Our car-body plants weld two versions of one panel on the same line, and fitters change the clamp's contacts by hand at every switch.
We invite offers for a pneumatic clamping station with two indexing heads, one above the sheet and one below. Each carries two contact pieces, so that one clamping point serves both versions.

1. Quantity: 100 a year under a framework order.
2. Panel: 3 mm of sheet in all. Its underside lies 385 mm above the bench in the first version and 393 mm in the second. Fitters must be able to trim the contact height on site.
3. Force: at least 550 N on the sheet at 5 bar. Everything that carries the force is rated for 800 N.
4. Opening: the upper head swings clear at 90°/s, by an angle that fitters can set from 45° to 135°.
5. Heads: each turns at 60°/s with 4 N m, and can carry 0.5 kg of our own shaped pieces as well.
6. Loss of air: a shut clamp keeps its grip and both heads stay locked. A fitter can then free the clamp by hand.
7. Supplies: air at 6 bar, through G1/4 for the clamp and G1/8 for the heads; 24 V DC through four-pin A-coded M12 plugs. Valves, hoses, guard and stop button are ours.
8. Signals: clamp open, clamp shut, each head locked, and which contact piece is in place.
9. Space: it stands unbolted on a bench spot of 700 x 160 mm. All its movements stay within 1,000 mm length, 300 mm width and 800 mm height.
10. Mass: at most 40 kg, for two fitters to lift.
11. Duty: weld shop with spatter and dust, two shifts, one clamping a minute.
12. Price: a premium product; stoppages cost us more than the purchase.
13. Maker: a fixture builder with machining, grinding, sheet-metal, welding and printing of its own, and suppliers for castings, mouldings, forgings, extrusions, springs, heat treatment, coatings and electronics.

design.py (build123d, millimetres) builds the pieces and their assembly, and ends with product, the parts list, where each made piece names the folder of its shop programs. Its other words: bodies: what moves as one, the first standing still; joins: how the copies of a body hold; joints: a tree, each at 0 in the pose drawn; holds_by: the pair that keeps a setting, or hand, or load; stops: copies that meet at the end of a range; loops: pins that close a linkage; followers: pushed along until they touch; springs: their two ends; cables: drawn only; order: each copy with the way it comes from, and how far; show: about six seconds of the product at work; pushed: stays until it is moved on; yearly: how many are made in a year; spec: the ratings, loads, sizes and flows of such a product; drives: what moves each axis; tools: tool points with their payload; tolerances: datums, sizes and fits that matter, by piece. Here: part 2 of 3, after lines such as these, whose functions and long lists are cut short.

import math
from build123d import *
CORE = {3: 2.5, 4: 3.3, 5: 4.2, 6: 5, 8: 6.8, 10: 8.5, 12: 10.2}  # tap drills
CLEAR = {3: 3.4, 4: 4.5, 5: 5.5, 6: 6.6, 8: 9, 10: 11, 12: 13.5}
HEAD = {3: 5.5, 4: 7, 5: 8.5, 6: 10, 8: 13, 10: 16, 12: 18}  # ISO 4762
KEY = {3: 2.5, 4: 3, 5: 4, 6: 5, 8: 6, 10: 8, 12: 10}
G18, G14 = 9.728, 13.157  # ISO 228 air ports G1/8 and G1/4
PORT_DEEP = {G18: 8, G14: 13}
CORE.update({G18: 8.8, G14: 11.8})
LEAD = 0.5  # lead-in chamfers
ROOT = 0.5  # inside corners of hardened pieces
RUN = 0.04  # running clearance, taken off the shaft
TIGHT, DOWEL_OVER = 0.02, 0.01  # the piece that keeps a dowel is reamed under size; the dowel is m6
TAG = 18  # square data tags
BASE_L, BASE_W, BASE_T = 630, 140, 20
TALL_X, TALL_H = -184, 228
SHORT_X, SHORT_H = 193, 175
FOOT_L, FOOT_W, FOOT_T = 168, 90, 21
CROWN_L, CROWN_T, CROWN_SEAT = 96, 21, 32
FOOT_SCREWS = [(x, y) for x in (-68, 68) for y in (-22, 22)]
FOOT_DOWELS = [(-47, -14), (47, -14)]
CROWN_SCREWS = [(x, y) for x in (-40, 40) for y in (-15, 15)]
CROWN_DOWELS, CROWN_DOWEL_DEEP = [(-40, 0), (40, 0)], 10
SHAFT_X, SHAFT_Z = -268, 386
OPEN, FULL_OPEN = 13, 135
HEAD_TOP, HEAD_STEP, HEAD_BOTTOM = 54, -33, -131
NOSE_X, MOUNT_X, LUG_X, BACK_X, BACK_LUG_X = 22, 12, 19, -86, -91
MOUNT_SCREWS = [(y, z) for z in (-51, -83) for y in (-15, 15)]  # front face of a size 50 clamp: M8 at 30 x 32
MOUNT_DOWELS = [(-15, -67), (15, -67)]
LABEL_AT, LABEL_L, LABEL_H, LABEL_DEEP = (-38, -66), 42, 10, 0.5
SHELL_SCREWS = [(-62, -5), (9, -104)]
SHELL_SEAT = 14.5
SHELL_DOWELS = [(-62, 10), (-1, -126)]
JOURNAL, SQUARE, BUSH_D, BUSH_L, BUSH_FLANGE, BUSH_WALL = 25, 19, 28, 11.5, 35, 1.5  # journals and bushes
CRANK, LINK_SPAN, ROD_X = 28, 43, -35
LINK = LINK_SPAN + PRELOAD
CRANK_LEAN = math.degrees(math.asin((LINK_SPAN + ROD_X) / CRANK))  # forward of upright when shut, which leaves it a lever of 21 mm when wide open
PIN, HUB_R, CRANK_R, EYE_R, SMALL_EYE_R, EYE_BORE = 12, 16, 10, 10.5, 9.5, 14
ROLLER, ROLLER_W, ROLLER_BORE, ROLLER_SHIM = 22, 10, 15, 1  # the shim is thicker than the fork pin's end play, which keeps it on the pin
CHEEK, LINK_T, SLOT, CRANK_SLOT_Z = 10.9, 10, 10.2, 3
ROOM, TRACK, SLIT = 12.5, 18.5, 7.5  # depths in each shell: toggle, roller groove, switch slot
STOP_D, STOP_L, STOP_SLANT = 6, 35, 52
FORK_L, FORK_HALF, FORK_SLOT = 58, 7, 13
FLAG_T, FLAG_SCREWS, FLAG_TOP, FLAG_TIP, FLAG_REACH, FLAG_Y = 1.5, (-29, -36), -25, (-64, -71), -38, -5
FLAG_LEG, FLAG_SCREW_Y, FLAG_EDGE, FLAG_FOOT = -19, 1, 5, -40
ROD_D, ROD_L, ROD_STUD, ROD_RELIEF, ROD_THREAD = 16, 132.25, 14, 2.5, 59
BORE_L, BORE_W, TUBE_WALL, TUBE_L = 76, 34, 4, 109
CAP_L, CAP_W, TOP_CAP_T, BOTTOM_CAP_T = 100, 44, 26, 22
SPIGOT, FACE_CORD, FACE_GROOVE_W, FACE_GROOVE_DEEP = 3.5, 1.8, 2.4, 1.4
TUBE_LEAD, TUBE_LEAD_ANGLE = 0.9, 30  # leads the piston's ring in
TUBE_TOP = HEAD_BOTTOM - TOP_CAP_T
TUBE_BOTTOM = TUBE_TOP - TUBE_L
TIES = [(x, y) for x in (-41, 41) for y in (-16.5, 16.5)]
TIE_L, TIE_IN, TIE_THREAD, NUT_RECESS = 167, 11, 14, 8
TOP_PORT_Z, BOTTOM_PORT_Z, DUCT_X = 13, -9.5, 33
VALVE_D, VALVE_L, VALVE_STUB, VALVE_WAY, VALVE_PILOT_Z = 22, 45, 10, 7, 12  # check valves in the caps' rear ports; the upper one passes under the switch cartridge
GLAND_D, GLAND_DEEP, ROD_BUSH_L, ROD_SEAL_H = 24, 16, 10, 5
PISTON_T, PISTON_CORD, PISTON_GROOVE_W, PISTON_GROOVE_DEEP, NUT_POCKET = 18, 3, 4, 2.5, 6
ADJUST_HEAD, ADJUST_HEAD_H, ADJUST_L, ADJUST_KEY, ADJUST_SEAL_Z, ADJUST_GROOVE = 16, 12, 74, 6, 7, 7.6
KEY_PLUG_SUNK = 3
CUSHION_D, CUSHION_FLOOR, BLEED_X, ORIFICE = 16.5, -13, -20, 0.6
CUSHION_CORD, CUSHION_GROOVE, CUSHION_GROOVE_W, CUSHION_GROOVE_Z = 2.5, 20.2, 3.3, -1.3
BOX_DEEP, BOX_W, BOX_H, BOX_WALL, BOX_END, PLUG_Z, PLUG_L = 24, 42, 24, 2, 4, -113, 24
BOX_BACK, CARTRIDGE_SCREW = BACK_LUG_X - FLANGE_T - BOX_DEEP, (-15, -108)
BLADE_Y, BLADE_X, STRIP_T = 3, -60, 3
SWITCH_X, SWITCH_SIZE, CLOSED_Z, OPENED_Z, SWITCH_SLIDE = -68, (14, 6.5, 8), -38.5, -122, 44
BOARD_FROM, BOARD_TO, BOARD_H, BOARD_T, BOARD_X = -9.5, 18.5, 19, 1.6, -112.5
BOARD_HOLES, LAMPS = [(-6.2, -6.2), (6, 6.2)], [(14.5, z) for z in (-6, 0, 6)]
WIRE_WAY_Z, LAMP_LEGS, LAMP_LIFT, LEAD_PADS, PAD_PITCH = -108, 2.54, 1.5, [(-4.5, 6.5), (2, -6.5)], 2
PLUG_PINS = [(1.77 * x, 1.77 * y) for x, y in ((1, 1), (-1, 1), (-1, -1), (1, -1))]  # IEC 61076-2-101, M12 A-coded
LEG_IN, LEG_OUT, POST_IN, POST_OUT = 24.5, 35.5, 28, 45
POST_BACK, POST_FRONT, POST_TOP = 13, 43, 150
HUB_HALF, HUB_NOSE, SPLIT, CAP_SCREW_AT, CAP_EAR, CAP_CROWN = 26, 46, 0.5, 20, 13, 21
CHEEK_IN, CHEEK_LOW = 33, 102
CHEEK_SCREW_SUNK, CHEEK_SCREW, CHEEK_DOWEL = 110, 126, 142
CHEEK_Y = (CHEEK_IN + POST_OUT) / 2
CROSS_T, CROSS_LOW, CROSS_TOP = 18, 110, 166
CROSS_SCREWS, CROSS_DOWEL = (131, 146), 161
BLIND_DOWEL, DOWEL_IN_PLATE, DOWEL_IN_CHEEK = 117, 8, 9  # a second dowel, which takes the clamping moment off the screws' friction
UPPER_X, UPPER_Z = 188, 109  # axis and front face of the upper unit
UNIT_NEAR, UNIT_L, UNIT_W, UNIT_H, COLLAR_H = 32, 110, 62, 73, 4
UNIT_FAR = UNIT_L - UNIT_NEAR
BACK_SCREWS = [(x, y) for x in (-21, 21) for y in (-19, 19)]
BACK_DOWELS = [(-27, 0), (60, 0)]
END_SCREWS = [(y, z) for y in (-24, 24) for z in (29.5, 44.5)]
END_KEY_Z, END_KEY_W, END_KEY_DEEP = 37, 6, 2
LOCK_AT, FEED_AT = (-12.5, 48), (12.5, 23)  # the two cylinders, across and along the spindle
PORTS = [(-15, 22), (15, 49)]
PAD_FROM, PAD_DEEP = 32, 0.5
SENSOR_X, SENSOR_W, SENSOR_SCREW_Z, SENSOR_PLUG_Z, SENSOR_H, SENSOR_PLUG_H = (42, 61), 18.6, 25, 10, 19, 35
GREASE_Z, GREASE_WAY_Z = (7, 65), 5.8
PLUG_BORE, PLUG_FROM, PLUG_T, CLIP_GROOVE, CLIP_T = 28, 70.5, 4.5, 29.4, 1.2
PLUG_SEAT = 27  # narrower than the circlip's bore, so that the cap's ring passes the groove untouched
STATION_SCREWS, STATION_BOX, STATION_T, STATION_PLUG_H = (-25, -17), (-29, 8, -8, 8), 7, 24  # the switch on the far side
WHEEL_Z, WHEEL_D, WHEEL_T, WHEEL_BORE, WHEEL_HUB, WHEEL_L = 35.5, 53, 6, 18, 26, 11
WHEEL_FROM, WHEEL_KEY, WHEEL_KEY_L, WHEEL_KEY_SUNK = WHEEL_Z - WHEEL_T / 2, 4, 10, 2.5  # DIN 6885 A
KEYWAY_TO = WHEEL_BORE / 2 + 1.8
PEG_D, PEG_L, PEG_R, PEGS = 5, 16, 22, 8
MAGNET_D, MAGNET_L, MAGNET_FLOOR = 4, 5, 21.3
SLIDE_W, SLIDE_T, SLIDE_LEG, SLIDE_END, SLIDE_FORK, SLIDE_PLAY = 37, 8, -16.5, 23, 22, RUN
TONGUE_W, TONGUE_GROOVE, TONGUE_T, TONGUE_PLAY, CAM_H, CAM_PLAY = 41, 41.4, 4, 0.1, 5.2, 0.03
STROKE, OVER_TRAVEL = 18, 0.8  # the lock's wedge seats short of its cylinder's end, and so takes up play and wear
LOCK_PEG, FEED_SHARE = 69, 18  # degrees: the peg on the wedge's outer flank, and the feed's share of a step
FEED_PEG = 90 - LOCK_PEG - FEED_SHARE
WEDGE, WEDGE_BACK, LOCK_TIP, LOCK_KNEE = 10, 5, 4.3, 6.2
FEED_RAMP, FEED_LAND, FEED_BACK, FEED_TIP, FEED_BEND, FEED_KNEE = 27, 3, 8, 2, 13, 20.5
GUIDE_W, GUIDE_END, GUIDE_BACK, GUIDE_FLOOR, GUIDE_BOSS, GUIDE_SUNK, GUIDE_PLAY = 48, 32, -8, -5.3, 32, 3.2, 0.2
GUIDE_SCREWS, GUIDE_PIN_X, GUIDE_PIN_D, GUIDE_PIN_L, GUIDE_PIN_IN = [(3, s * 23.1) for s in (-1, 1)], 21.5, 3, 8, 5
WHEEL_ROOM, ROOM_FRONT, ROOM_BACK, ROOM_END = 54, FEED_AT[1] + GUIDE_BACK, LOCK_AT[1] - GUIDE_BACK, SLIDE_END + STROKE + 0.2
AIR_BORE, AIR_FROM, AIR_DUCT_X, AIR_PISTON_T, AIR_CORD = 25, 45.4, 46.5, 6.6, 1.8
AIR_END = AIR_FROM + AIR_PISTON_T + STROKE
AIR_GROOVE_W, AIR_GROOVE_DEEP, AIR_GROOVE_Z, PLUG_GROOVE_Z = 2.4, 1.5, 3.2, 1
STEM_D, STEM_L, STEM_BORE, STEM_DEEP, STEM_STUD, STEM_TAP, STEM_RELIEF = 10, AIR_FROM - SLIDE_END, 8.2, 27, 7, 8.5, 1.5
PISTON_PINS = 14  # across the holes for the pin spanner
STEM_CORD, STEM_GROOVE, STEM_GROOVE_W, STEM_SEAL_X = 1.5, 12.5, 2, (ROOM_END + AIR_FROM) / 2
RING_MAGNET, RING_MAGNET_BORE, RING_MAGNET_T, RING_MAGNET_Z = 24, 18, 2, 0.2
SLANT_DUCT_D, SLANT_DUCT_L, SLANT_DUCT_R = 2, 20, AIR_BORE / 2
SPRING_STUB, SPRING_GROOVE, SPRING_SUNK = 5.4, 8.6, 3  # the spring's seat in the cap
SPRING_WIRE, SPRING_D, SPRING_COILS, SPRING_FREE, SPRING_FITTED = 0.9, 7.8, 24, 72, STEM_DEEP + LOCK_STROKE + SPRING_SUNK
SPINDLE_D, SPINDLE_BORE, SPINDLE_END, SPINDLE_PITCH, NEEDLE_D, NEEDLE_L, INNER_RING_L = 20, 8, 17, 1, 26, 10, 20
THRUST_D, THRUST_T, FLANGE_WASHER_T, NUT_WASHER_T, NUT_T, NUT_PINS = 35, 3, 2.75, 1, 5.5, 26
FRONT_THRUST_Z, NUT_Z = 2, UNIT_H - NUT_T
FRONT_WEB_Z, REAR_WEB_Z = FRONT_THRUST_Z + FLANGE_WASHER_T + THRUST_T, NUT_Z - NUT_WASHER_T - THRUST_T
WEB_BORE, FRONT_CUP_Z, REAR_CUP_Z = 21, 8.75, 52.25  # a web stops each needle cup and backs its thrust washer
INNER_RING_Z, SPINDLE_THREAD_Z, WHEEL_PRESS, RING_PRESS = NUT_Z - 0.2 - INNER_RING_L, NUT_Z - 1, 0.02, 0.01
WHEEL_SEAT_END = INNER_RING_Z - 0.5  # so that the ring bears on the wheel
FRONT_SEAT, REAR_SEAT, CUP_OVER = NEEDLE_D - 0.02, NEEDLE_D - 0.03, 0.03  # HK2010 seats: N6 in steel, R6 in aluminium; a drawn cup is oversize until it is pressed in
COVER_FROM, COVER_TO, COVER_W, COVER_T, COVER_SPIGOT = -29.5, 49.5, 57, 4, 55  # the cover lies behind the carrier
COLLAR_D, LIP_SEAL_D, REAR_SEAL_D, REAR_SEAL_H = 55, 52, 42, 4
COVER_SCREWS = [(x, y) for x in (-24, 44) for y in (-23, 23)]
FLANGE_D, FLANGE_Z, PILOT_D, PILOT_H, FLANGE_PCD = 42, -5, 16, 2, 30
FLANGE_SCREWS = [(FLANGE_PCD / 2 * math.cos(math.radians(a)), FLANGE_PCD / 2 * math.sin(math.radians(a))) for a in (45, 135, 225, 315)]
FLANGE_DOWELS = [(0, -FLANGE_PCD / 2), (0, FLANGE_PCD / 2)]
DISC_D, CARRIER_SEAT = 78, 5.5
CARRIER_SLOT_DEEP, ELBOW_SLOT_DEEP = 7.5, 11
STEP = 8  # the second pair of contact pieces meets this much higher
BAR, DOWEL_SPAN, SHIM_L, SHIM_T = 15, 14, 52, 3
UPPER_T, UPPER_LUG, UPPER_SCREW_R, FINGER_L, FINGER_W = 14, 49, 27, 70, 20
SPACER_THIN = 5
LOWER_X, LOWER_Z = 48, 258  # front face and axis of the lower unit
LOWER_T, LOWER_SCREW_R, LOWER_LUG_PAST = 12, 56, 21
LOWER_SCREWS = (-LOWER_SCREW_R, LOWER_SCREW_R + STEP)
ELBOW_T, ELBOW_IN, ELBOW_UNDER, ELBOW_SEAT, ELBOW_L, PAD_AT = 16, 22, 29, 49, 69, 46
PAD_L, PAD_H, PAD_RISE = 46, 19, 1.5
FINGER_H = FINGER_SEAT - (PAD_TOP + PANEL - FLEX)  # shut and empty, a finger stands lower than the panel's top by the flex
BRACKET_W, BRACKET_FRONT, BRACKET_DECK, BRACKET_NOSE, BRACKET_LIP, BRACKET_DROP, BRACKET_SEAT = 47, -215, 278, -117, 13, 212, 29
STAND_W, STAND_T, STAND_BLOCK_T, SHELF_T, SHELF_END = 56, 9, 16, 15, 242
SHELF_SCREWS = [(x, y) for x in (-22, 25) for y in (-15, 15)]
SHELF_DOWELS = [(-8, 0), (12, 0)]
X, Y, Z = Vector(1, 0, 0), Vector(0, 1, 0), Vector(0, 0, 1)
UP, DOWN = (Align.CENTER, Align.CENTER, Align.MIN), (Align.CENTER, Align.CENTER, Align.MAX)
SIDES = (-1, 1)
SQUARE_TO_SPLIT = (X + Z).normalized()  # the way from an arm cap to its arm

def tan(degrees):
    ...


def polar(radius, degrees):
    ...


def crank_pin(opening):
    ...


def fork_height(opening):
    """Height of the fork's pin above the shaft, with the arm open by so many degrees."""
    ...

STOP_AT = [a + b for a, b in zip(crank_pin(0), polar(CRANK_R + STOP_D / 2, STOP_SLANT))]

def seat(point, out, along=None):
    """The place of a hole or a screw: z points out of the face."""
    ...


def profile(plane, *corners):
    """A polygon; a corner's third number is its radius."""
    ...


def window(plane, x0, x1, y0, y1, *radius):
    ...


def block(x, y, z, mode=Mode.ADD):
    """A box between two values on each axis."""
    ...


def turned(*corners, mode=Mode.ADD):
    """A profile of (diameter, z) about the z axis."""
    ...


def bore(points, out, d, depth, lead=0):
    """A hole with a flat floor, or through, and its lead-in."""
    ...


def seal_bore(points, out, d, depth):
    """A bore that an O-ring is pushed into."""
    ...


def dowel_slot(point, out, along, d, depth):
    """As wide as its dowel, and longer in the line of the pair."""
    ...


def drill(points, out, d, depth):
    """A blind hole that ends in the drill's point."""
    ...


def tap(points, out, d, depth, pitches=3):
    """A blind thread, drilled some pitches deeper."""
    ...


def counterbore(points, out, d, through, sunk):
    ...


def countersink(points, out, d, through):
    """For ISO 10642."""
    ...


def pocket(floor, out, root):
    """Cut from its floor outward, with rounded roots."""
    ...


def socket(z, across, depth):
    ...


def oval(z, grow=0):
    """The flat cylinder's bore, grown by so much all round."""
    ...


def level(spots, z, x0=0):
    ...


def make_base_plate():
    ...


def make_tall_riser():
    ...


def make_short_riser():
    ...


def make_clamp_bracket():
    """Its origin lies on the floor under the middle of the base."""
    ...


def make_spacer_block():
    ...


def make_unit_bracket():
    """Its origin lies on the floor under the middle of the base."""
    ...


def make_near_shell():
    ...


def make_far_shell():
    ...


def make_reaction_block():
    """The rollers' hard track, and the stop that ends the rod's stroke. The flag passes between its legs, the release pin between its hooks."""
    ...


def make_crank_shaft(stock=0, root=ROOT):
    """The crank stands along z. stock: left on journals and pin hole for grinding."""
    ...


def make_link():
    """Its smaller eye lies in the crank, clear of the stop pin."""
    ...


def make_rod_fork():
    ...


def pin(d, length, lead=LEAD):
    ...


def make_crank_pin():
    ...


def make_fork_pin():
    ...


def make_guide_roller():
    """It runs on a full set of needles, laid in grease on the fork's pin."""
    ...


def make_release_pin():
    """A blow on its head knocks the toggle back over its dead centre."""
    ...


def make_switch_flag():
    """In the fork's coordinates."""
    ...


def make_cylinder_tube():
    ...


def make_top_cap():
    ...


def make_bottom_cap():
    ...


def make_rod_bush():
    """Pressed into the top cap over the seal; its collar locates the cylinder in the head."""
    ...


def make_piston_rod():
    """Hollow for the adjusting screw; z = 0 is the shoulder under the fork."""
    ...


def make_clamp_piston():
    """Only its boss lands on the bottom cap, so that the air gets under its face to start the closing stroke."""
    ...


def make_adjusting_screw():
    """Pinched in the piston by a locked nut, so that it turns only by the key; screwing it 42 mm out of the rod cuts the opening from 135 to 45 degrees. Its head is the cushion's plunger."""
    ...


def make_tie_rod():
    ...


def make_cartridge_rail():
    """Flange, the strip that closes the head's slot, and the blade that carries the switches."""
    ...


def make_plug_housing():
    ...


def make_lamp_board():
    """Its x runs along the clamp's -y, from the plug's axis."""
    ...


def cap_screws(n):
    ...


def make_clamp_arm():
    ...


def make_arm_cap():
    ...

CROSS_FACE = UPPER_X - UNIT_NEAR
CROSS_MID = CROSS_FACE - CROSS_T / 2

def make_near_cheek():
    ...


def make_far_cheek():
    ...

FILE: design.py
def make_cross_plate():
    key = UPPER_Z + END_KEY_Z
    with BuildPart() as part:
        block((CROSS_FACE - CROSS_T, CROSS_FACE), (-CHEEK_IN, CHEEK_IN), (CROSS_LOW, CROSS_TOP))
        block((CROSS_FACE, CROSS_FACE + END_KEY_DEEP - 0.3), (-CHEEK_IN, CHEEK_IN), (key - END_KEY_W / 2 + 0.03, key + END_KEY_W / 2 - 0.03))
        counterbore([(CROSS_FACE - CROSS_T, y, UPPER_Z + z) for y, z in END_SCREWS], -X, 6, CROSS_T, 0.5)
        for s in SIDES:
            tap([(CROSS_MID, s * CHEEK_IN, z) for z in CROSS_SCREWS], Y * s, 5, 10.5)
            drill([(CROSS_MID, s * CHEEK_IN, z) for z in (CROSS_DOWEL, BLIND_DOWEL)], Y * s, 5 - TIGHT, DOWEL_IN_PLATE + 2)
    return part.part


# ---------------------------------------------------------------- indexing unit
def keyhole(z, d, width, end, corner):
    """The outline of the wheel's room and of the slides' guides."""
    with BuildSketch(Plane.XY.offset(z)) as sketch:
        Circle(d / 2)
        Rectangle(end, width, align=(Align.MIN, Align.CENTER))
        fillet([v for v in sketch.vertices() if 0 < v.X < d / 2], 8)
        fillet(sketch.vertices().group_by(Axis.X)[-1], corner)
    return sketch.sketch


def slant_ducts():
    """Where each port's way leaves its cylinder's cap end, and the way that it runs from there."""
    return [(Vector(PLUG_FROM, y, z + s * SLANT_DUCT_R), (Z * s - X).normalized()) for (y, _), (_, z), s in zip(PORTS, (LOCK_AT, FEED_AT), SIDES)]


SIDE_FACES = (PAD_DEEP - UNIT_W / 2, UNIT_W / 2)


def make_index_housing():
    near = -UNIT_W / 2
    with BuildPart() as part:
        block((-UNIT_NEAR, UNIT_FAR), (near, -near), (0, UNIT_H))
        block((PAD_FROM, UNIT_FAR), (near, near + PAD_DEEP), (0, UNIT_H), Mode.SUBTRACT)
        block((-UNIT_NEAR, END_KEY_DEEP - UNIT_NEAR), (near, -near), (END_KEY_Z - END_KEY_W / 2, END_KEY_Z + END_KEY_W / 2), Mode.SUBTRACT)
        # Seat of the cover, room for wheel and slides, the boss and pin that locate the rear guide, rear bearings and seal
        extrude(window(Plane.XY, COVER_FROM, COVER_TO, -COVER_W / 2, COVER_W / 2, 5.5), COVER_T, dir=Z, mode=Mode.SUBTRACT)
        extrude(keyhole(COVER_T, WHEEL_ROOM, GUIDE_W, ROOM_END, 5.2), ROOM_BACK - COVER_T, mode=Mode.SUBTRACT)
        bore([(0, 0, COVER_T)], -Z, COVER_SPIGOT, ROOM_FRONT + 0.5 - COVER_T, lead=LEAD)
        with Locations((0, 0, ROOM_BACK)):
            Cylinder((GUIDE_BOSS - RUN) / 2, ROOM_BACK - REAR_CUP_Z, align=DOWN)
        bore([(0, 0, REAR_CUP_Z)], -Z, REAR_SEAT, NEEDLE_L, lead=LEAD)
        bore([(0, 0, UNIT_H)], Z, WEB_BORE, UNIT_H - REAR_CUP_Z)
        bore([(0, 0, UNIT_H)], Z, THRUST_D + 1, UNIT_H - REAR_WEB_Z)
        bore([(0, 0, UNIT_H)], Z, REAR_SEAL_D, REAR_SEAL_H, lead=LEAD)
        tap(level(COVER_SCREWS, COVER_T), -Z, 4, 7)
        tap(level(GUIDE_SCREWS, ROOM_BACK), -Z, 3, 6)
        drill([(GUIDE_PIN_X, 0, ROOM_BACK)], -Z, GUIDE_PIN_D - TIGHT, GUIDE_PIN_IN + 1)
        # Two cylinders on one diagonal of the end face, their ports on the other
        cylinders = lambda x: [(x, y, z) for y, z in (LOCK_AT, FEED_AT)]
        bore(cylinders(UNIT_FAR), X, PLUG_BORE, UNIT_FAR - PLUG_FROM - PLUG_T, lead=1)
        seal_bore(cylinders(PLUG_FROM + PLUG_T), X, PLUG_SEAT, PLUG_T)
        seal_bore(cylinders(PLUG_FROM), X, AIR_BORE, PLUG_FROM - AIR_FROM)
        bore(cylinders(AIR_FROM), X, STEM_D + 0.2, AIR_FROM - ROOM_END + 1)
        bore(cylinders(STEM_SEAL_X + STEM_GROOVE_W / 2), X, STEM_GROOVE, STEM_GROOVE_W)
        bore(cylinders(PLUG_FROM + PLUG_T), -X, CLIP_GROOVE, CLIP_T + 0.1)
        bore([(UNIT_FAR, y, z) for y, z in PORTS], X, 15, 1)
        tap([(UNIT_FAR - 1, y, z) for y, z in PORTS], X, G18, PORT_DEEP[G18])
        # Each port feeds the cap end of one cylinder and the stem end of the other
        drill([(UNIT_FAR, y, z) for y, z in PORTS], X, 4, UNIT_FAR - AIR_DUCT_X + 2)
        for (_, z), face, s, (mouth, inward) in zip(PORTS, SIDE_FACES, SIDES, slant_ducts()):
            bore([(AIR_DUCT_X, face, z)], Y * s, 4, 7)
            drill([(AIR_DUCT_X, face, z)], Y * s, CORE[4], abs(face) + 2)
            drill([mouth - inward * 2], -inward, SLANT_DUCT_D, SLANT_DUCT_L)
        tap(level(BACK_SCREWS, UNIT_H), Z, 8, 11.5, pitches=2)
        drill(level(BACK_DOWELS, UNIT_H), Z, 6 - TIGHT, 9)
        tap([(-UNIT_NEAR, y, z) for y, z in END_SCREWS], -X, 6, 9)
        tap([(x, near + PAD_DEEP, SENSOR_SCREW_Z) for x in SENSOR_X], -Y, 4, 7, pitches=2)
        tap([(x, -near, WHEEL_Z) for x in STATION_SCREWS], Y, 3, 6)
        bore([(0, near, GREASE_Z[0])], -Y, 3, 5)
        bore([(0, near, GREASE_Z[1])], -Y, 3, 4)
        bore([(0, near, GREASE_Z[1])], -Y, CORE[3], 15)
    return part.part


def make_index_cover():
    spigot, boss, top = COVER_SPIGOT - RUN, GUIDE_BOSS - RUN, FRONT_CUP_Z + NEEDLE_L
    with BuildPart() as part:
        extrude(window(Plane.XY, COVER_FROM + 0.1, COVER_TO - 0.1, 0.1 - COVER_W / 2, COVER_W / 2 - 0.1, 5.5), COVER_T, dir=Z)
        turned((0, -COLLAR_H), (COLLAR_D, -COLLAR_H), (COLLAR_D, COVER_T), (spigot, COVER_T), (spigot, ROOM_FRONT), (boss, ROOM_FRONT), (boss, top), (0, top))
        countersink(level(COVER_SCREWS, 0), -Z, 4, COVER_T)
        # Seats of seal and bearings, the front guide's screws and pin, and the grease way
        bore([(0, 0, -COLLAR_H)], -Z, LIP_SEAL_D, COLLAR_H, lead=LEAD)
        bore([(0, 0, 0)], -Z, FLANGE_D + 1, FRONT_THRUST_Z + 0.5)
        bore([(0, 0, 0)], -Z, THRUST_D + 1, FRONT_WEB_Z)
        bore([(0, 0, top)], Z, FRONT_SEAT, NEEDLE_L, lead=LEAD)
        bore([(0, 0, top)], Z, WEB_BORE, top)
        tap(level(GUIDE_SCREWS, ROOM_FRONT), Z, 3, 6)
        drill([(GUIDE_PIN_X, 0, ROOM_FRONT)], Z, GUIDE_PIN_D - TIGHT, GUIDE_PIN_IN + 1)
        bore([(0, -COVER_SPIGOT / 2, GREASE_WAY_Z)], -Y, 2, 10)
    return part.part


KEY_SEAT = Plane(origin=(WHEEL_BORE / 2 - WHEEL_KEY_SUNK, 0, WHEEL_FROM + WHEEL_L / 2), x_dir=Z, z_dir=X)


def make_index_spindle():
    """Hollow, with the output flange. Behind it, each a step smaller: the front needles' track, the wheel's seat, the inner ring's seat, and M17 x 1 for the nut."""
    d, pilot, seat_d, ring_d, core = SPINDLE_D, PILOT_D - RUN, WHEEL_BORE + WHEEL_PRESS, SPINDLE_END + RING_PRESS, SPINDLE_END - 1.6
    with BuildPart() as part:
        turned((SPINDLE_BORE, FLANGE_Z - PILOT_H), (pilot - 2 * LEAD, FLANGE_Z - PILOT_H), (pilot, FLANGE_Z - PILOT_H + LEAD), (pilot, FLANGE_Z), (FLANGE_D, FLANGE_Z),
               (FLANGE_D, FRONT_THRUST_Z - 1), (FLANGE_D - 2, FRONT_THRUST_Z), (d, FRONT_THRUST_Z, ROOT), (d, WHEEL_FROM - 0.3), (d - 0.6, WHEEL_FROM), (seat_d, WHEEL_FROM),
               (seat_d, WHEEL_SEAT_END), (ring_d, WHEEL_SEAT_END), (ring_d, SPINDLE_THREAD_Z - 2), (core, SPINDLE_THREAD_Z - 2), (core, SPINDLE_THREAD_Z), (SPINDLE_END, SPINDLE_THREAD_Z),
               (SPINDLE_END, UNIT_H - 0.8), (core, UNIT_H), (SPINDLE_BORE, UNIT_H))
        bore(level(FLANGE_SCREWS, FLANGE_Z), -Z, 6, FRONT_THRUST_Z - FLANGE_Z)
        drill(level(FLANGE_DOWELS, FLANGE_Z), -Z, 6 - TIGHT, 5.2)
        with BuildSketch(KEY_SEAT):
            SlotOverall(WHEEL_KEY_L, WHEEL_KEY)
        extrude(amount=WHEEL_KEY, mode=Mode.SUBTRACT)
    return part.part


NUT_HOLES = [polar(NUT_PINS / 2, a) for a in range(0, 360, 90)]


def make_spindle_nut():
    """Set from the back by a pin spanner. Its face backs the whole thrust washer, and the rear seal runs on its rim."""
    with BuildPart() as part:
        Cylinder(THRUST_D / 2, NUT_T, align=UP)
        chamfer(part.edges().sort_by(Axis.Z)[-1], LEAD)
        Hole(SPINDLE_END / 2)
        drill(level(NUT_HOLES, NUT_T), Z, 4, 3)
    return part.part


PEG_SPOTS = [polar(PEG_R, 360 / PEGS * k - LOCK_PEG) for k in range(PEGS)]


def make_index_wheel():
    """Keyed, and shut in between the spindle's shoulder and the inner ring. The two magnets in its rim mark the working stations: one shows its north pole, the other its south."""
    low, hub_end, end = -WHEEL_T / 2, WHEEL_L - WHEEL_T / 2, INNER_RING_Z - WHEEL_Z
    with BuildPart() as part:
        turned((WHEEL_BORE + 0.6, low), (WHEEL_D, low), (WHEEL_D, -low), (WHEEL_HUB, -low), (WHEEL_HUB, hub_end - LEAD), (WHEEL_HUB - 2 * LEAD, hub_end),
               (SPINDLE_D, hub_end), (SPINDLE_D, end), (WHEEL_BORE, end), (WHEEL_BORE, low + 0.3))
        block((0, KEYWAY_TO), (-WHEEL_KEY / 2, WHEEL_KEY / 2), (low, end), Mode.SUBTRACT)
        bore(level(PEG_SPOTS, -low), Z, PEG_D - TIGHT, WHEEL_T)
        for s in SIDES:
            drill([Y * (s * WHEEL_D / 2)], Y * s, MAGNET_D + 0.1, WHEEL_D / 2 - MAGNET_FLOOR)
    return part.part


def make_slide_guide():
    """A bronze T-slot, centred on a bearing's boss, clocked by a pin, and clear of the walls of the wheel's room. One lies on the cover, one on the room's floor."""
    top, long = SLIDE_T / 2, (-WHEEL_ROOM, WHEEL_ROOM)
    with BuildPart() as part:
        extrude(keyhole(GUIDE_BACK, WHEEL_ROOM - GUIDE_PLAY, GUIDE_W - GUIDE_PLAY, GUIDE_END, 1), top - GUIDE_BACK)
        block(long, (-SLIDE_W / 2, SLIDE_W / 2), (GUIDE_FLOOR, top), Mode.SUBTRACT)
        block(long, (-TONGUE_GROOVE / 2, TONGUE_GROOVE / 2), (-top, TONGUE_T - top), Mode.SUBTRACT)
        bore([(0, 0, GUIDE_BACK)], -Z, GUIDE_BOSS, GUIDE_FLOOR - GUIDE_BACK, lead=LEAD)
        bore([(GUIDE_PIN_X, 0, GUIDE_BACK)], -Z, GUIDE_PIN_D, GUIDE_FLOOR - GUIDE_BACK)
        counterbore(level(GUIDE_SCREWS, top), Z, 3, top - GUIDE_BACK, GUIDE_SUNK)
    return part.part


def flank(peg_angle, side, slope, stock=0):
    """A cam face that rises at slope and touches the wheel's peg on the peg's +y or -y side: y at any x."""
    px, py = polar(PEG_R, peg_angle)
    return lambda x: py + side * (PEG_D / 2 + CAM_PLAY - stock) / math.cos(math.radians(slope)) + (x - px) * tan(slope)


def slide(cam, end, stock, root):
    """As it stands when in: a fork round the spindle with a tongue along each edge, and the cam on +z. cam: its corners, from behind the slide's end round the nose and back."""
    half, back, far = (SLIDE_W - SLIDE_PLAY) / 2 + stock, TONGUE_PLAY / 2 - SLIDE_T / 2, cam[0][0]
    with BuildPart() as part:
        block((SLIDE_LEG, end), (-half, half), (back, SLIDE_T / 2 + CAM_H))
        extrude(window(Plane.XY.offset(back), SLIDE_LEG, end, -TONGUE_W / 2, TONGUE_W / 2, 1.5), TONGUE_T - TONGUE_PLAY, dir=Z)
        pocket(profile(Plane.XY.offset(SLIDE_T / 2), (far, -SLIDE_W), *cam, (far, SLIDE_W), (-far, SLIDE_W), (-far, -SLIDE_W)), Z, root)
        with BuildSketch():
            with Locations((SLIDE_LEG, 0)):
                SlotCenterToCenter(-2 * SLIDE_LEG, SLIDE_FORK)
        extrude(amount=SLIDE_T, both=True, mode=Mode.SUBTRACT)
        tap([(end, FEED_AT[0], 0)], X, 5, STEM_TAP)
    return part.part


def make_feed_slide(stock=0, root=ROOT):
    """Its ramp starts the step, and is flatter at the nose, where the peg's lever is short. Its land and its back then hold the wheel between two pegs."""
    land, back, far = flank(FEED_PEG, 1, -FEED_LAND), flank(FEED_PEG + 360 / PEGS, -1, FEED_BACK), SLIDE_END + 3
    bend = land(FEED_KNEE) + (FEED_KNEE - FEED_BEND) * tan(FEED_RAMP)
    return slide([(far, land(far)), (FEED_KNEE, land(FEED_KNEE), 4), (FEED_BEND, bend, 30), (FEED_TIP, back(FEED_TIP), 0.7), (far, back(far))], SLIDE_END, stock, root)


def lock_flanks(stock=0):
    return flank(LOCK_PEG - 360 / PEGS, 1, -WEDGE_BACK, stock), flank(LOCK_PEG, -1, WEDGE, stock)


def make_lock_slide(stock=0, root=ROOT):
    """Its nose finishes the step, and its two flanks wedge between two pegs, where no torque drives them out. It is fitted cam down."""
    (inner, outer), far = lock_flanks(stock / 2), SLIDE_END + 3
    return slide([(far, inner(far)), (LOCK_TIP, inner(LOCK_TIP), 0.6), (LOCK_KNEE, outer(LOCK_KNEE), 1.5), (far, outer(far))], SLIDE_END + OVER_TRAVEL, stock, root)


def make_index_piston():
    """One piece with its stem, which a pin spanner screws into the slide. The lock's piston has the spring in its stem and the magnet on its hub."""
    d, groove, hub, step, stud = AIR_BORE - 0.2, AIR_BORE - 2 * AIR_GROOVE_DEEP, RING_MAGNET_BORE - 0.1, RING_MAGNET_Z + RING_MAGNET_T, -STEM_L - STEM_STUD
    with BuildPart() as part:
        turned((0, stud), (3.8, stud), (5, stud + 0.6), (5, -STEM_L - STEM_RELIEF), (3.8, -STEM_L - STEM_RELIEF), (3.8, -STEM_L), (STEM_D - 1.2, -STEM_L), (STEM_D, 1.4 - STEM_L), (STEM_D, 0),
               (hub, 0), (hub, step), (d, step), (d, AIR_GROOVE_Z), (groove, AIR_GROOVE_Z), (groove, AIR_GROOVE_Z + AIR_GROOVE_W), (d, AIR_GROOVE_Z + AIR_GROOVE_W),
               (d, AIR_PISTON_T - 0.4), (d - 0.8, AIR_PISTON_T), (0, AIR_PISTON_T))
        bore([(0, 0, AIR_PISTON_T)], Z, STEM_BORE, STEM_DEEP)
        drill([(s * PISTON_PINS / 2, 0, AIR_PISTON_T) for s in SIDES], Z, 2.5, 3)
    return part.part


def make_bore_cap():
    """Inside, a boss stops the piston, and a stub leads the lock's spring into its groove."""
    d, groove, boss, stub = PLUG_SEAT - 0.05, PLUG_SEAT - 2 * AIR_GROOVE_DEEP, AIR_END - PLUG_FROM, SPRING_STUB
    with BuildPart() as part:
        turned((0, boss - 3), (stub - 1, boss - 3), (stub, boss - 2.5), (stub, boss + SPRING_SUNK), (SPRING_GROOVE, boss + SPRING_SUNK), (SPRING_GROOVE, boss),
               (11, boss), (11, 0), (d - 0.6, 0), (d, 0.3), (d, PLUG_GROOVE_Z), (groove, PLUG_GROOVE_Z),
               (groove, PLUG_GROOVE_Z + AIR_GROOVE_W), (d, PLUG_GROOVE_Z + AIR_GROOVE_W), (d, PLUG_T), (0, PLUG_T))
        drill([(0, 0, PLUG_T)], Z, 3, 3)
    return part.part


def ring(inner, outer, height, z=0):
    with BuildPart() as part:
        with Locations((0, 0, z)):
            Cylinder(outer / 2, height, align=UP)
            Cylinder(inner / 2, height, align=UP, mode=Mode.SUBTRACT)
    return part.part


def make_lock_spring():
    """It presses the lock slide in, with 20 N when that is seated."""
    return ring(SPRING_D - 2 * SPRING_WIRE, SPRING_D, SPRING_FITTED)


# ---------------------------------------------------------------- the heads, in their units' coordinates
def carrier(thickness, lugs, blend):
    """A disc with two lugs, on the spindle's pilot, four screws and two dowels."""
    with BuildPart() as part:
        with BuildSketch(Plane.XY.offset(FLANGE_Z)) as plan:
            Circle(DISC_D / 2)
            Polygon(*lugs, align=None)
            fillet([v for v in plan.vertices() if abs(math.hypot(v.X, v.Y) - DISC_D / 2) < 0.01], blend)
        extrude(amount=-thickness)
        bore([(0, 0, FLANGE_Z)], Z, PILOT_D, PILOT_H + 0.5, lead=LEAD)
        bore([(0, 0, FLANGE_Z)], Z, SPINDLE_BORE + 1, thickness)
        counterbore(level(FLANGE_SCREWS, FLANGE_Z - thickness), -Z, 6, thickness, thickness - CARRIER_SEAT)
        for point in level(FLANGE_DOWELS, FLANGE_Z):  # the pilot centres it, so both dowels only clock it
            dowel_slot(point, Z, Y, 6, CARRIER_SLOT_DEEP)
    return part.part


def make_upper_carrier():
    x, y = UPPER_LUG, FINGER_W / 2
    with BuildPart() as part:
        add(carrier(UPPER_T, [(-x, -y), (x, -y), (x, y), (-x, y)], 9))
        bore([(s * UPPER_SCREW_R, 0, FLANGE_Z) for s in SIDES], Z, 6, UPPER_T)
        bore([(s * UPPER_SCREW_R + a * DOWEL_SPAN, 0, FLANGE_Z) for s in SIDES for a in SIDES], Z, 5 - TIGHT, UPPER_T)
    return part.part


def make_lower_carrier():
    up, down, y = LOWER_SCREWS[0] - LOWER_LUG_PAST, LOWER_SCREWS[1] + LOWER_LUG_PAST, BAR / 2
    with BuildPart() as part:
        add(carrier(LOWER_T, [(up, -y), (0, -BAR), (down, -y), (down, y), (0, BAR), (up, y)], 12))
        bore([(x, 0, FLANGE_Z) for x in LOWER_SCREWS], Z, 8, LOWER_T)
        bore([(x + a * DOWEL_SPAN, 0, FLANGE_Z) for x in LOWER_SCREWS for a in SIDES], Z, 5 - TIGHT, LOWER_T)
    return part.part


def screw_and_dowels(point, out, along, d, depth, tight=0):
    """The fixing of every contact piece: a screw between two dowels."""
    bore([point], out, CLEAR[d], depth)
    bore([Vector(point) + along * (a * DOWEL_SPAN) for a in SIDES], out, 5 - tight, depth)


def finger_spacer(thickness):
    with BuildPart() as part:
        Box(SHIM_L, FINGER_W, thickness, align=DOWN)
        screw_and_dowels((0, 0, 0), Z, X, 6, thickness)
    return part.part


def make_thin_spacer():
    return finger_spacer(SPACER_THIN)


def make_thick_spacer():
    return finger_spacer(SPACER_THIN + STEP)


def make_shim():
    """Slotted, so that it can be drawn out once the screw is slack. The shims set the gap between finger and pad to the panel, and with it the clamping force."""
    with BuildPart() as part:
        with BuildSketch():
            Rectangle(SHIM_L, BAR)
            for x, width in ((-DOWEL_SPAN, 5.5), (0, CLEAR[6]), (DOWEL_SPAN, 5.5)):
                with Locations((x, -BAR / 2)):
                    SlotCenterToCenter(BAR, width, rotation=90, mode=Mode.SUBTRACT)
        extrude(amount=SHIM_T)
    return part.part


def make_upper_finger():
    root = 1 - UPPER_SCREW_R
    tip = root + FINGER_L
    with BuildPart() as part:
        extrude(profile(Plane.XZ, (root, 0), (root, -BAR), (tip - BAR, -BAR, 3.2), (tip - BAR, -FINGER_H), (tip, -FINGER_H), (tip, 0)), FINGER_W / 2, both=True)
        screw_and_dowels((0, 0, 0), Z, X, 6, BAR)
    return part.part


def make_lower_finger():
    with BuildPart() as part:
        step = -ELBOW_T - 3
        extrude(profile(Plane.XZ, (-ELBOW_IN, 0), (-ELBOW_IN, -ELBOW_T), (ELBOW_UNDER, -ELBOW_T, 4.2), (ELBOW_UNDER, -ELBOW_L), (ELBOW_SEAT, -ELBOW_L), (ELBOW_SEAT, step),
                        (ELBOW_SEAT - 3, step), (ELBOW_SEAT - 3, 0)), BAR / 2, both=True)
        screw_and_dowels((0, 0, 0), Z, X, 8, ELBOW_T)
        dowel_slot((-DOWEL_SPAN, 0, 0), Z, X, 5, ELBOW_SLOT_DEEP)
        screw_and_dowels((ELBOW_SEAT, 0, -PAD_AT), X, Z, 6, ELBOW_SEAT - ELBOW_UNDER, TIGHT)
    return part.part


def contour_block(*crest):
    """crest: its corners from +x to -x, shaped to the panel."""
    x, shoulder = PAD_L / 2, PAD_H - PAD_RISE
    with BuildPart() as part:
        extrude(profile(Plane.XZ, (-x, 0), (x, 0), (x, shoulder), *crest, (-x, shoulder)), BAR / 2, both=True)
        tap([(0, 0, 0)], -Z, 6, 9)
        drill([(a * DOWEL_SPAN, 0, 0) for a in SIDES], -Z, 5, 11)  # leaves the dowels room over a 2 mm shim
    return part.part


def make_first_contour_block():
    return contour_block((17, PAD_H - PAD_RISE, 6), (12, PAD_H, 6), (-10, PAD_H, 6), (-18, PAD_H - PAD_RISE, 6))


def make_second_contour_block():
    return contour_block((9, PAD_H, 40), (-9, PAD_H, 40))


# ---------------------------------------------------------------- bought parts
def shank(d, length):
    turned((0, 0), (d, 0), (d, 0.6 - length if d > 4 else 0.12 * d - length), (d - 1.2 if d > 4 else 0.76 * d, -length), (0, -length))


def make_cap_screw(d, length):
    with BuildPart() as part:
        Cylinder(HEAD[d] / 2, d, align=UP)
        chamfer(part.edges().sort_by(Axis.Z)[-1], d / 10)
        shank(d, length)
        socket(d, KEY[d], 0.55 * d)
    return part.part


def make_countersunk_screw(d, length):
    with BuildPart() as part:
        Cone(d / 2, 1.12 * d, 0.62 * d, align=DOWN)
        shank(d, length)
        socket(0, KEY[d - 1], 0.44 * d)
    return part.part


def make_button_screw(d, length):
    with BuildPart() as part:
        turned((0, 0), (1.9 * d, 0), (1.9 * d, 0.08 * d), (1.5 * d, 0.35 * d), (0.8 * d, 0.55 * d), (0, 0.55 * d))
        shank(d, length)
        socket(0.55 * d, 0.63 * d, 0.33 * d)
    return part.part


def make_set_screw(d, length):
    with BuildPart() as part:
        shank(d, length)
        socket(0, d / 2, 0.39 * length)
    return part.part


def make_restrictor():
    with BuildPart() as part:
        add(make_set_screw(4, 5))
        bore([(0, 0, 0)], Z, ORIFICE, 5)
    return part.part


def make_tapping_screw():
    with BuildPart() as part:
        turned((0, -6.5), (0.4, -6.5), (2.2, -4.7), (2.2, 0), (4.2, 0), (4.2, 1), (2.8, 1.8), (0, 1.8))
    return part.part


def make_nut(d, across, height):
    with BuildPart() as part:
        with BuildSketch():
            RegularPolygon(across / 2, 6, major_radius=False)
            Circle(d / 2, mode=Mode.SUBTRACT)
        extrude(amount=height)
    return part.part


def make_screw_plug(d, collar, length, key):
    """DIN 908."""
    with BuildPart() as part:
        Cylinder(collar / 2, 3, align=UP)
        shank(d, length)
        socket(3, key, key)
    return part.part


def make_check_valve():
    """Pilot-operated; z = 0 lies on the cylinder's cap, and the hose's port is at the other end. The pilot port is on -y, the hand vent on +x; the poppet isn't drawn."""
    r = VALVE_D / 2
    with BuildPart() as part:
        turned((0, 0), (18, 0), (18, 1.5), (VALVE_D, 1.5), (VALVE_D, VALVE_L), (0, VALVE_L))
        shank(G14, VALVE_STUB)
        with Locations(seat((r - 1, 0, VALVE_PILOT_Z), X)):
            Cylinder(2.5, 2.5, align=UP)
        tap([(0, 0, VALVE_L)], Z, G14, PORT_DEEP[G14])
        bore([(0, 0, VALVE_L)], Z, VALVE_WAY, VALVE_L + VALVE_STUB)
        tap([(0, -r, VALVE_PILOT_Z)], -Y, 5, 4, pitches=1)
        for s in SIDES:  # flats for the spanner
            block((s * 9.5, s * VALVE_D), (-VALVE_D, VALVE_D), (VALVE_L - 8, VALVE_L), Mode.SUBTRACT)
    return part.part


def make_o_ring(bore_d, cord):
    with BuildPart() as part:
        Torus((bore_d + cord) / 2, cord / 2)
    return part.part


def make_oval_ring(inside, cord):
    """A round cord laid in an oval groove whose floor stands so far outside the bore."""
    with BuildPart() as part:
        with BuildSketch(Plane.YZ):
            with Locations((BORE_W / 2 + inside + cord / 2, 0)):
                Circle(cord / 2)
        sweep(path=oval(0, inside + cord / 2).wire())
    return part.part


def make_flanged_bush():
    with BuildPart() as part:
        turned((JOURNAL, BUSH_WALL, 1), (BUSH_FLANGE, BUSH_WALL), (BUSH_FLANGE, 0), (BUSH_D, 0), (BUSH_D, BUSH_WALL - BUSH_L + 0.6), (BUSH_D - 0.4, BUSH_WALL - BUSH_L), (JOURNAL, BUSH_WALL - BUSH_L))
    return part.part


def make_lip_seal(inner, outer, height, lip):
    """A U-cup or a shaft seal, open toward -z; lip: how much its lips are spread on the diameter."""
    with BuildPart() as part:
        turned((inner - lip, 0), (inner + 2, 0), (inner + 3, height / 2), (outer - 3, height / 2), (outer - 2, 0), (outer + lip, 0), (outer + lip, 1.5), (outer, height / 2), (outer, height),
               (inner, height), (inner, height / 2), (inner - lip, 1.5))
    return part.part


def make_race(inner, outer, height, edge):
    """A bearing's ring or washer, with the edges of its bore broken."""
    with BuildPart() as part:
        add(ring(inner, outer, height))
        chamfer(part.edges().filter_by(GeomType.CIRCLE).group_by(SortBy.RADIUS)[0], edge)
    return part.part


def make_wheel_key():
    with BuildPart() as part:
        with BuildSketch():
            SlotOverall(WHEEL_KEY_L, WHEEL_KEY)
        extrude(amount=WHEEL_KEY)
        chamfer(part.faces().sort_by(Axis.Z)[0].edges() + part.faces().sort_by(Axis.Z)[-1].edges(), 0.2)
    return part.part

def make_circlip():
    """DIN 472 for a bore of 28."""
    r = CLIP_GROOVE / 2
    with BuildPart() as part:
        with BuildSketch():
            Circle(r)
            with Locations((0, -0.6)):
                Circle(r - 2.3, mode=Mode.SUBTRACT)
            with Locations((-4.7, 2.9 - r), (4.7, 2.9 - r)):
                Circle(2)
                Circle(1, mode=Mode.SUBTRACT)
            Rectangle(5.4, 2 * r, align=(Align.CENTER, Align.MAX), mode=Mode.SUBTRACT)
        extrude(amount=CLIP_T)
    return part.part


def make_position_switch():
    """A magnetic switch block; its origin is the foot of its screw, z out of the housing's side."""
    half, plug = SENSOR_W / 2, SENSOR_PLUG_Z - SENSOR_SCREW_Z
    with BuildPart() as part:
        extrude(profile(Plane.YZ, (plug - 8, 0), (25, 0), (25, SENSOR_H, 1.5), (-7, SENSOR_H, 1.5), (-7, 9), (plug - 8, 9, 1)), half, both=True)
        with Locations((0, plug, 9)):
            Cylinder(7.5, 11, align=UP)
            Cylinder(6, SENSOR_PLUG_H - 9, align=UP)
        bore([(0, plug, SENSOR_PLUG_H)], Z, 9, 9)
        with Locations(*[(x, plug + y, SENSOR_PLUG_H - 9) for x, y in PLUG_PINS]):
            Cylinder(0.5, 7, align=UP)
        bore([(0, 0, SENSOR_H)], Z, CLEAR[4], SENSOR_H)
        block((-5, 5), (24.5, 25), (8, 16), Mode.SUBTRACT)  # the lamp's window
    return part.part


def make_station_switch():
    """A Hall switch block; its origin is the spot that it reads through the housing's wall, z out of the far side."""
    with BuildPart() as part:
        extrude(window(Plane.XY, *STATION_BOX, 1.5), STATION_T, dir=Z)
        turned((0, STATION_T), (14, STATION_T), (14, STATION_T + 4), (12, STATION_T + 4), (12, STATION_PLUG_H), (0, STATION_PLUG_H))
        bore([(0, 0, STATION_PLUG_H)], Z, 9, 9)
        with Locations(*level(PLUG_PINS, STATION_PLUG_H - 9)):
            Cylinder(0.5, 7, align=UP)
        bore([(x, 0, STATION_T) for x in STATION_SCREWS], Z, CLEAR[3], STATION_T)
    return part.part


def make_proximity_switch():
    with BuildPart() as part:
        Box(*SWITCH_SIZE)
        bore([(0, SWITCH_SIZE[1] / 2, 0)], Y, 3, 5)
    return part.part


def make_panel_plug():
    """M12 x 1, A-coded, four pins; z = 0 lies on the housing."""
    tail = BOARD_X + BOARD_T + 1 - BOX_BACK
    with BuildPart() as part:
        turned((0, -BOX_END), (10.1, -BOX_END), (10.1, 0), (14, 0), (14, 8), (12, 9), (12, PLUG_L - 0.6), (11, PLUG_L), (0, PLUG_L))
        bore([(0, 0, PLUG_L)], Z, 9, 9)
        with Locations(*level(PLUG_PINS, -tail)):
            Cylinder(0.5, tail + PLUG_L - 2, align=UP)
    return part.part


def make_lamp():
    with BuildPart() as part:
        turned((0, 0), (3.8, 0), (3.8, 1), (3, 1), (3, 3.7), (0, 3.7))
        with Locations((0, 0, 3.7)):
            Sphere(1.5)
        with GridLocations(LAMP_LEGS, 0, 2, 1):
            Box(0.5, 0.5, 4, align=DOWN)
    return part.part


def make_data_tag():
    with BuildPart() as part:
        extrude(window(Plane.XY, -TAG / 2, TAG / 2, -TAG / 2, TAG / 2, 1), 1, dir=Z)
    return part.part


def make_type_plate():
    with BuildPart() as part:
        with BuildSketch():
            RectangleRounded(LABEL_L - 1, LABEL_H - 1, 2)
        extrude(amount=LABEL_DEEP)
    return part.part


# ---------------------------------------------------------------- places
CLAMP = Pos(SHAFT_X, 0, SHAFT_Z)
ARM = CLAMP * Rot(0, -OPEN, 0)
CRANK_SHAFT = ARM * Rot(0, CRANK_LEAN, 0)
FORK_Z = fork_height(OPEN)
FORK = CLAMP * Pos(ROD_X, 0, FORK_Z)
CRANK_PIN = CRANK_SHAFT * Pos(0, 0, CRANK)
LINK_SLOPE = math.degrees(math.asin((crank_pin(OPEN)[1] - FORK_Z) / LINK))
LINK_PLACE = FORK * Rot(0, -LINK_SLOPE, 0)
ROLLERS = [FORK * seat((0, s * (FORK_HALF + 0.1), 0), Y * s) for s in SIDES]
PISTON = FORK * Pos(0, 0, 1 - FORK_L - ROD_L - PISTON_T)
TOP_CAP, BOTTOM_CAP = CLAMP * Pos(ROD_X, 0, TUBE_TOP), CLAMP * Pos(ROD_X, 0, TUBE_BOTTOM)
CHECK_VALVES = [cap * seat((-CAP_L / 2, 0, z), -X, -Y) for cap, z in ((TOP_CAP, TOP_PORT_Z), (BOTTOM_CAP, BOTTOM_PORT_Z))]
BOARD = CLAMP * seat((BOARD_X + BOARD_T, 0, PLUG_Z), -X, -Y)
UPPER, LOWER = ARM * Pos(UPPER_X, 0, UPPER_Z), seat((LOWER_X, 0, LOWER_Z), X, -Z)
UNITS = (UPPER, LOWER)
WHEELS = [u * Pos(0, 0, WHEEL_Z) for u in UNITS]
GUIDES = [u * place for u in UNITS for place in (Pos(0, 0, LOCK_AT[1]) * Rot(180, 0, 0), Pos(0, 0, FEED_AT[1]))]
# The four cylinders' axes, and how far each piston stands from its stem's end of the bore: each lock slide is in, each feed slide out
CYLINDERS = [(u, y, z, out) for u in UNITS for (y, z), out in ((LOCK_AT, OVER_TRAVEL), (FEED_AT, STROKE))]
AIR_PISTONS = [u * seat((AIR_FROM + out, y, z), X, -Z) for u, y, z, out in CYLINDERS]
STATION_SWITCHES = [u * seat((0, UNIT_W / 2, WHEEL_Z), Y, X) for u in UNITS]
BORE_CAPS = [u * seat((PLUG_FROM, y, z), X, -Z) for u, y, z, _ in CYLINDERS]
SENSORS = [u * seat((x, PAD_DEEP - UNIT_W / 2, SENSOR_SCREW_Z), -Y, X) for u in UNITS for x in SENSOR_X]
UPPER_SEATS = [UPPER * Rot(0, 0, a) * Pos(UPPER_SCREW_R, 0, FLANGE_Z - UPPER_T) for a in (0, 180)]
UPPER_FINGERS = [at * Pos(0, 0, -t - SHIM_T) for at, t in zip(UPPER_SEATS, (SPACER_THIN + STEP, SPACER_THIN))]
LOWER_FINGERS = [LOWER * Rot(0, 0, a) * Pos(abs(x), 0, FLANGE_Z - LOWER_T) for a, x in zip((180, 0), LOWER_SCREWS)]
PAD_SEATS = [f * seat((ELBOW_SEAT, 0, -PAD_AT), X, Z * s) for f, s in zip(LOWER_FINGERS, (1, -1))]
TALL_TOP, SHORT_TOP = BASE_T + TALL_H, BASE_T + SHORT_H
SHELF_Z = SHORT_TOP + STAND_BLOCK_T


def seats(frame, points, out):
    return [frame * seat(p, out) for p in points]


def copies(places, part):
    return [place * part for place in places]


def dowel(d, length):
    return pin(d + DOWEL_OVER, length, d / 10)


if __name__ == "__main__":
    W = Location()
    feet = lambda spots, z: level(spots, z, TALL_X) + level(spots, z, SHORT_X)
    crowns = lambda spots, dz: level(spots, TALL_TOP + dz, TALL_X) + level(spots, SHORT_TOP + dz, SHORT_X)
    in_units = lambda points, out: [place for u in UNITS for place in seats(u, points, out)]
    bearing_z = (FRONT_CUP_Z, REAR_CUP_Z)
    thrust_at = [u * place for u in UNITS for place in (seat((0, 0, FRONT_WEB_Z), -Z), Pos(0, 0, REAR_WEB_Z))]
    face_z = FACE_GROOVE_DEEP - FACE_CORD / 2 + 0.2
    assembly = Compound(children=[
        make_base_plate(),  # Base plate-1
        Pos(TALL_X, 0, BASE_T) * make_tall_riser(),  # Tall riser-1
        Pos(SHORT_X, 0, BASE_T) * make_short_riser(),  # Short riser-1
        *copies(seats(W, feet(FOOT_DOWELS, BASE_T - 15), Z), dowel(8, 32)),  # Foot dowel
        *copies(seats(W, feet(FOOT_SCREWS, BASE_T + FOOT_T), Z), ring(13, 24, 2.5)),  # Foot washer
        *copies(seats(W, feet(FOOT_SCREWS, BASE_T + FOOT_T + 2.5), Z), make_cap_screw(12, 40)),  # Foot screw
        *copies(seats(W, crowns(CROWN_DOWELS, -11), Z), dowel(6, 20)),  # Crown dowel
        *copies(seats(W, crowns(CROWN_SCREWS, -CROWN_T), -Z), make_cap_screw(8, 35)),  # Crown screw
        make_clamp_bracket(),  # Clamp bracket-1
        *copies(seats(CLAMP, [(MOUNT_X - 10, y, z) for y, z in MOUNT_DOWELS], X), dowel(8, 20)),  # Clamp dowel
        *copies(seats(CLAMP, [(MOUNT_X + BRACKET_SEAT, y, z) for y, z in MOUNT_SCREWS], X), make_cap_screw(8, 40)),  # Clamp screw
        Pos(SHORT_X, 0, SHORT_TOP) * make_spacer_block(),  # Spacer block-1
        make_unit_bracket(),  # Unit bracket-1
        *copies(seats(W, level(SHELF_DOWELS, SHELF_Z - 10, SHORT_X), Z), dowel(6, 20)),  # Shelf dowel
        *copies(seats(W, level(SHELF_SCREWS, SHELF_Z + SHELF_T, SHORT_X), Z), make_cap_screw(8, 30)),  # Shelf screw
        *copies(seats(LOWER, level(BACK_DOWELS, UNIT_H - 8), Z), dowel(6, 16)),  # Unit dowel
        *copies(seats(LOWER, level(BACK_SCREWS, UNIT_H + STAND_T), Z), ring(8.4, 16, 1.6)),  # Unit washer
        *copies(seats(LOWER, level(BACK_SCREWS, UNIT_H + STAND_T + 1.6), Z), make_cap_screw(8, 20)),  # Unit screw
        # The clamp's head
        CLAMP * make_near_shell(),  # Near shell-1
        CLAMP * make_far_shell(),  # Far shell-1
        *copies([CLAMP * seat((0, s * ROOM, 0), -Y * s) for s in SIDES], make_flanged_bush()),  # Shaft bush
        *copies(seats(CLAMP, [(x, -20, z) for x, z in SHELL_DOWELS], Y), dowel(5, 40)),  # Shell dowel
        *copies(seats(CLAMP, [(x, -SHELL_SEAT, z) for x, z in SHELL_SCREWS], -Y), make_cap_screw(8, 30)),  # Shell screw
        CLAMP * seat((STOP_AT[0], -STOP_L / 2, STOP_AT[1]), Y) * dowel(STOP_D, STOP_L),  # Stop pin-1
        CLAMP * make_reaction_block(),  # Reaction block-1
        CLAMP * Pos(ROD_X, 0, HEAD_TOP) * make_release_pin(),  # Release pin-1
        CRANK_SHAFT * make_crank_shaft(),  # Crank shaft-1
        CRANK_PIN * seat((0, 0.2 - ROOM, 0), Y) * make_crank_pin(),  # Crank pin-1
        LINK_PLACE * make_link(),  # Link-1
        *copies(seats(LINK_PLACE, [(x, -LINK_T / 2, 0) for x in (0, LINK)], Y), ring(PIN, EYE_BORE, LINK_T)),  # Link bush
        FORK * make_rod_fork(),  # Rod fork-1
        FORK * seat((0, 0.2 - TRACK, 0), Y) * make_fork_pin(),  # Fork pin-1
        *copies(ROLLERS, make_guide_roller()),  # Guide roller
        *copies(ROLLERS, ring(PIN, ROLLER_BORE - 0.01, ROLLER_W - 0.2, 0.1)),  # Roller needles
        *copies([r * Pos(0, 0, ROLLER_W + 0.1) for r in ROLLERS], ring(PIN + 0.06, 18, ROLLER_SHIM)),  # Roller shim
        FORK * make_switch_flag(),  # Switch flag-1
        *copies(seats(FORK, [(-EYE_R - FLAG_T, FLAG_SCREW_Y, z) for z in FLAG_SCREWS], -X), make_cap_screw(3, 6)),  # Flag screw
        # Its cylinder
        FORK * Pos(0, 0, -FORK_L) * make_piston_rod(),  # Piston rod-1
        PISTON * make_clamp_piston(),  # Clamp piston-1
        PISTON * Pos(0, 0, PISTON_T / 2) * make_oval_ring(-PISTON_GROOVE_DEEP - 0.25, PISTON_CORD),  # Clamp piston seal-1
        PISTON * make_adjusting_screw(),  # Adjusting screw-1
        PISTON * Pos(0, 0, ADJUST_SEAL_Z) * make_o_ring(7.3, 1.5),  # Screw seal-1
        PISTON * Pos(0, 0, PISTON_T - NUT_POCKET) * make_nut(10, 16, 5),  # Piston nut-1
        TOP_CAP * make_top_cap(),  # Top cap-1
        TOP_CAP * Pos(0, 0, TOP_CAP_T) * make_rod_bush(),  # Rod bush-1
        TOP_CAP * Pos(0, 0, TOP_CAP_T - ROD_BUSH_L - ROD_SEAL_H) * make_lip_seal(ROD_D, GLAND_D, ROD_SEAL_H, 0.6),  # Rod seal-1
        TOP_CAP * seat((CAP_L / 2, 0, TOP_PORT_Z), X) * ring(14.2, 18, 1.5),  # Port ring-1
        TOP_CAP * seat((CAP_L / 2 + 1.5, 0, TOP_PORT_Z), X) * make_screw_plug(G14, 18, 12, 6),  # Port plug-1
        *copies(CHECK_VALVES, make_check_valve()),  # Check valve
        BOTTOM_CAP * make_cylinder_tube(),  # Cylinder tube-1
        *copies([TOP_CAP * Pos(0, 0, face_z), BOTTOM_CAP * Pos(0, 0, -face_z)], make_oval_ring(TUBE_LEAD + 0.3, FACE_CORD)),  # Tube seal
        BOTTOM_CAP * make_bottom_cap(),  # Bottom cap-1
        BOTTOM_CAP * Pos(0, 0, CUSHION_GROOVE_Z + CUSHION_GROOVE_W / 2) * make_o_ring(15.4, CUSHION_CORD),  # Cushion ring-1
        BOTTOM_CAP * Pos(BLEED_X, 0, SPIGOT - 0.5) * make_restrictor(),  # Cushion restrictor-1
        BOTTOM_CAP * seat((0, 0, KEY_PLUG_SUNK - BOTTOM_CAP_T), -Z) * ring(10.2, 14, 1),  # Key ring-1
        BOTTOM_CAP * seat((0, 0, KEY_PLUG_SUNK - BOTTOM_CAP_T - 1), -Z) * make_screw_plug(G18, 14, 8, 5),  # Key plug-1
        *copies(seats(TOP_CAP, level(TIES, TOP_CAP_T + TIE_IN - TIE_L), Z), make_tie_rod()),  # Tie rod
        *copies(seats(BOTTOM_CAP, level(TIES, NUT_RECESS - BOTTOM_CAP_T), -Z), make_nut(6, 10, 5.2)),  # Tie nut
        # Its switch cartridge
        CLAMP * make_cartridge_rail(),  # Cartridge rail-1
        *copies([CLAMP * Pos(SWITCH_X, BLADE_Y - SWITCH_SIZE[1] / 2, z) for z in (CLOSED_Z, OPENED_Z)], make_proximity_switch()),  # Proximity switch
        *copies(seats(CLAMP, [(SWITCH_X, SLIT - 2.3, z) for z in (CLOSED_Z, OPENED_Z)], Y), make_button_screw(3, 6)),  # Proximity screw
        CLAMP * make_plug_housing(),  # Plug housing-1
        CLAMP * seat((BOX_BACK, 0, PLUG_Z), -X, -Y) * make_panel_plug(),  # Cartridge plug-1
        BOARD * make_lamp_board(),  # Lamp board-1
        BOARD * Pos(-LAMPS[0][0], LAMPS[0][1], BOARD_T + LAMP_LIFT) * make_lamp(),  # Open lamp-1
        BOARD * Pos(-LAMPS[1][0], LAMPS[1][1], BOARD_T + LAMP_LIFT) * make_lamp(),  # Power lamp-1
        BOARD * Pos(-LAMPS[2][0], LAMPS[2][1], BOARD_T + LAMP_LIFT) * make_lamp(),  # Closed lamp-1
        *copies(seats(BOARD, [(-y, z, 0) for y, z in BOARD_HOLES], -Z), make_tapping_screw()),  # Board screw
        CLAMP * seat((BOX_BACK + 2, *CARTRIDGE_SCREW), -X) * make_cap_screw(4, 35),  # Cartridge screw-1
        # Arm and adapter
        ARM * make_clamp_arm(),  # Clamp arm-1
        *copies([ARM * Pos(0, s * (LEG_IN + LEG_OUT) / 2, 0) for s in SIDES], make_arm_cap()),  # Arm cap
        *copies(seats(ARM, cap_screws(-CAP_EAR), -SQUARE_TO_SPLIT), make_cap_screw(6, 25)),  # Arm cap screw
        ARM * make_near_cheek(),  # Near cheek-1
        ARM * make_far_cheek(),  # Far cheek-1
        *copies(seats(ARM, [(POST_BACK, s * CHEEK_Y, CHEEK_SCREW) for s in SIDES], -X), make_cap_screw(6, 45)),  # Cheek screw
        *copies(seats(ARM, [(POST_BACK + 6.5, s * (CHEEK_Y - 0.5), CHEEK_SCREW_SUNK) for s in SIDES], -X), make_cap_screw(6, 40)),  # Sunk cheek screw
        *copies(seats(ARM, [(POST_FRONT - 14, s * CHEEK_Y, CHEEK_DOWEL) for s in SIDES], X), dowel(6, 24)),  # Cheek dowel
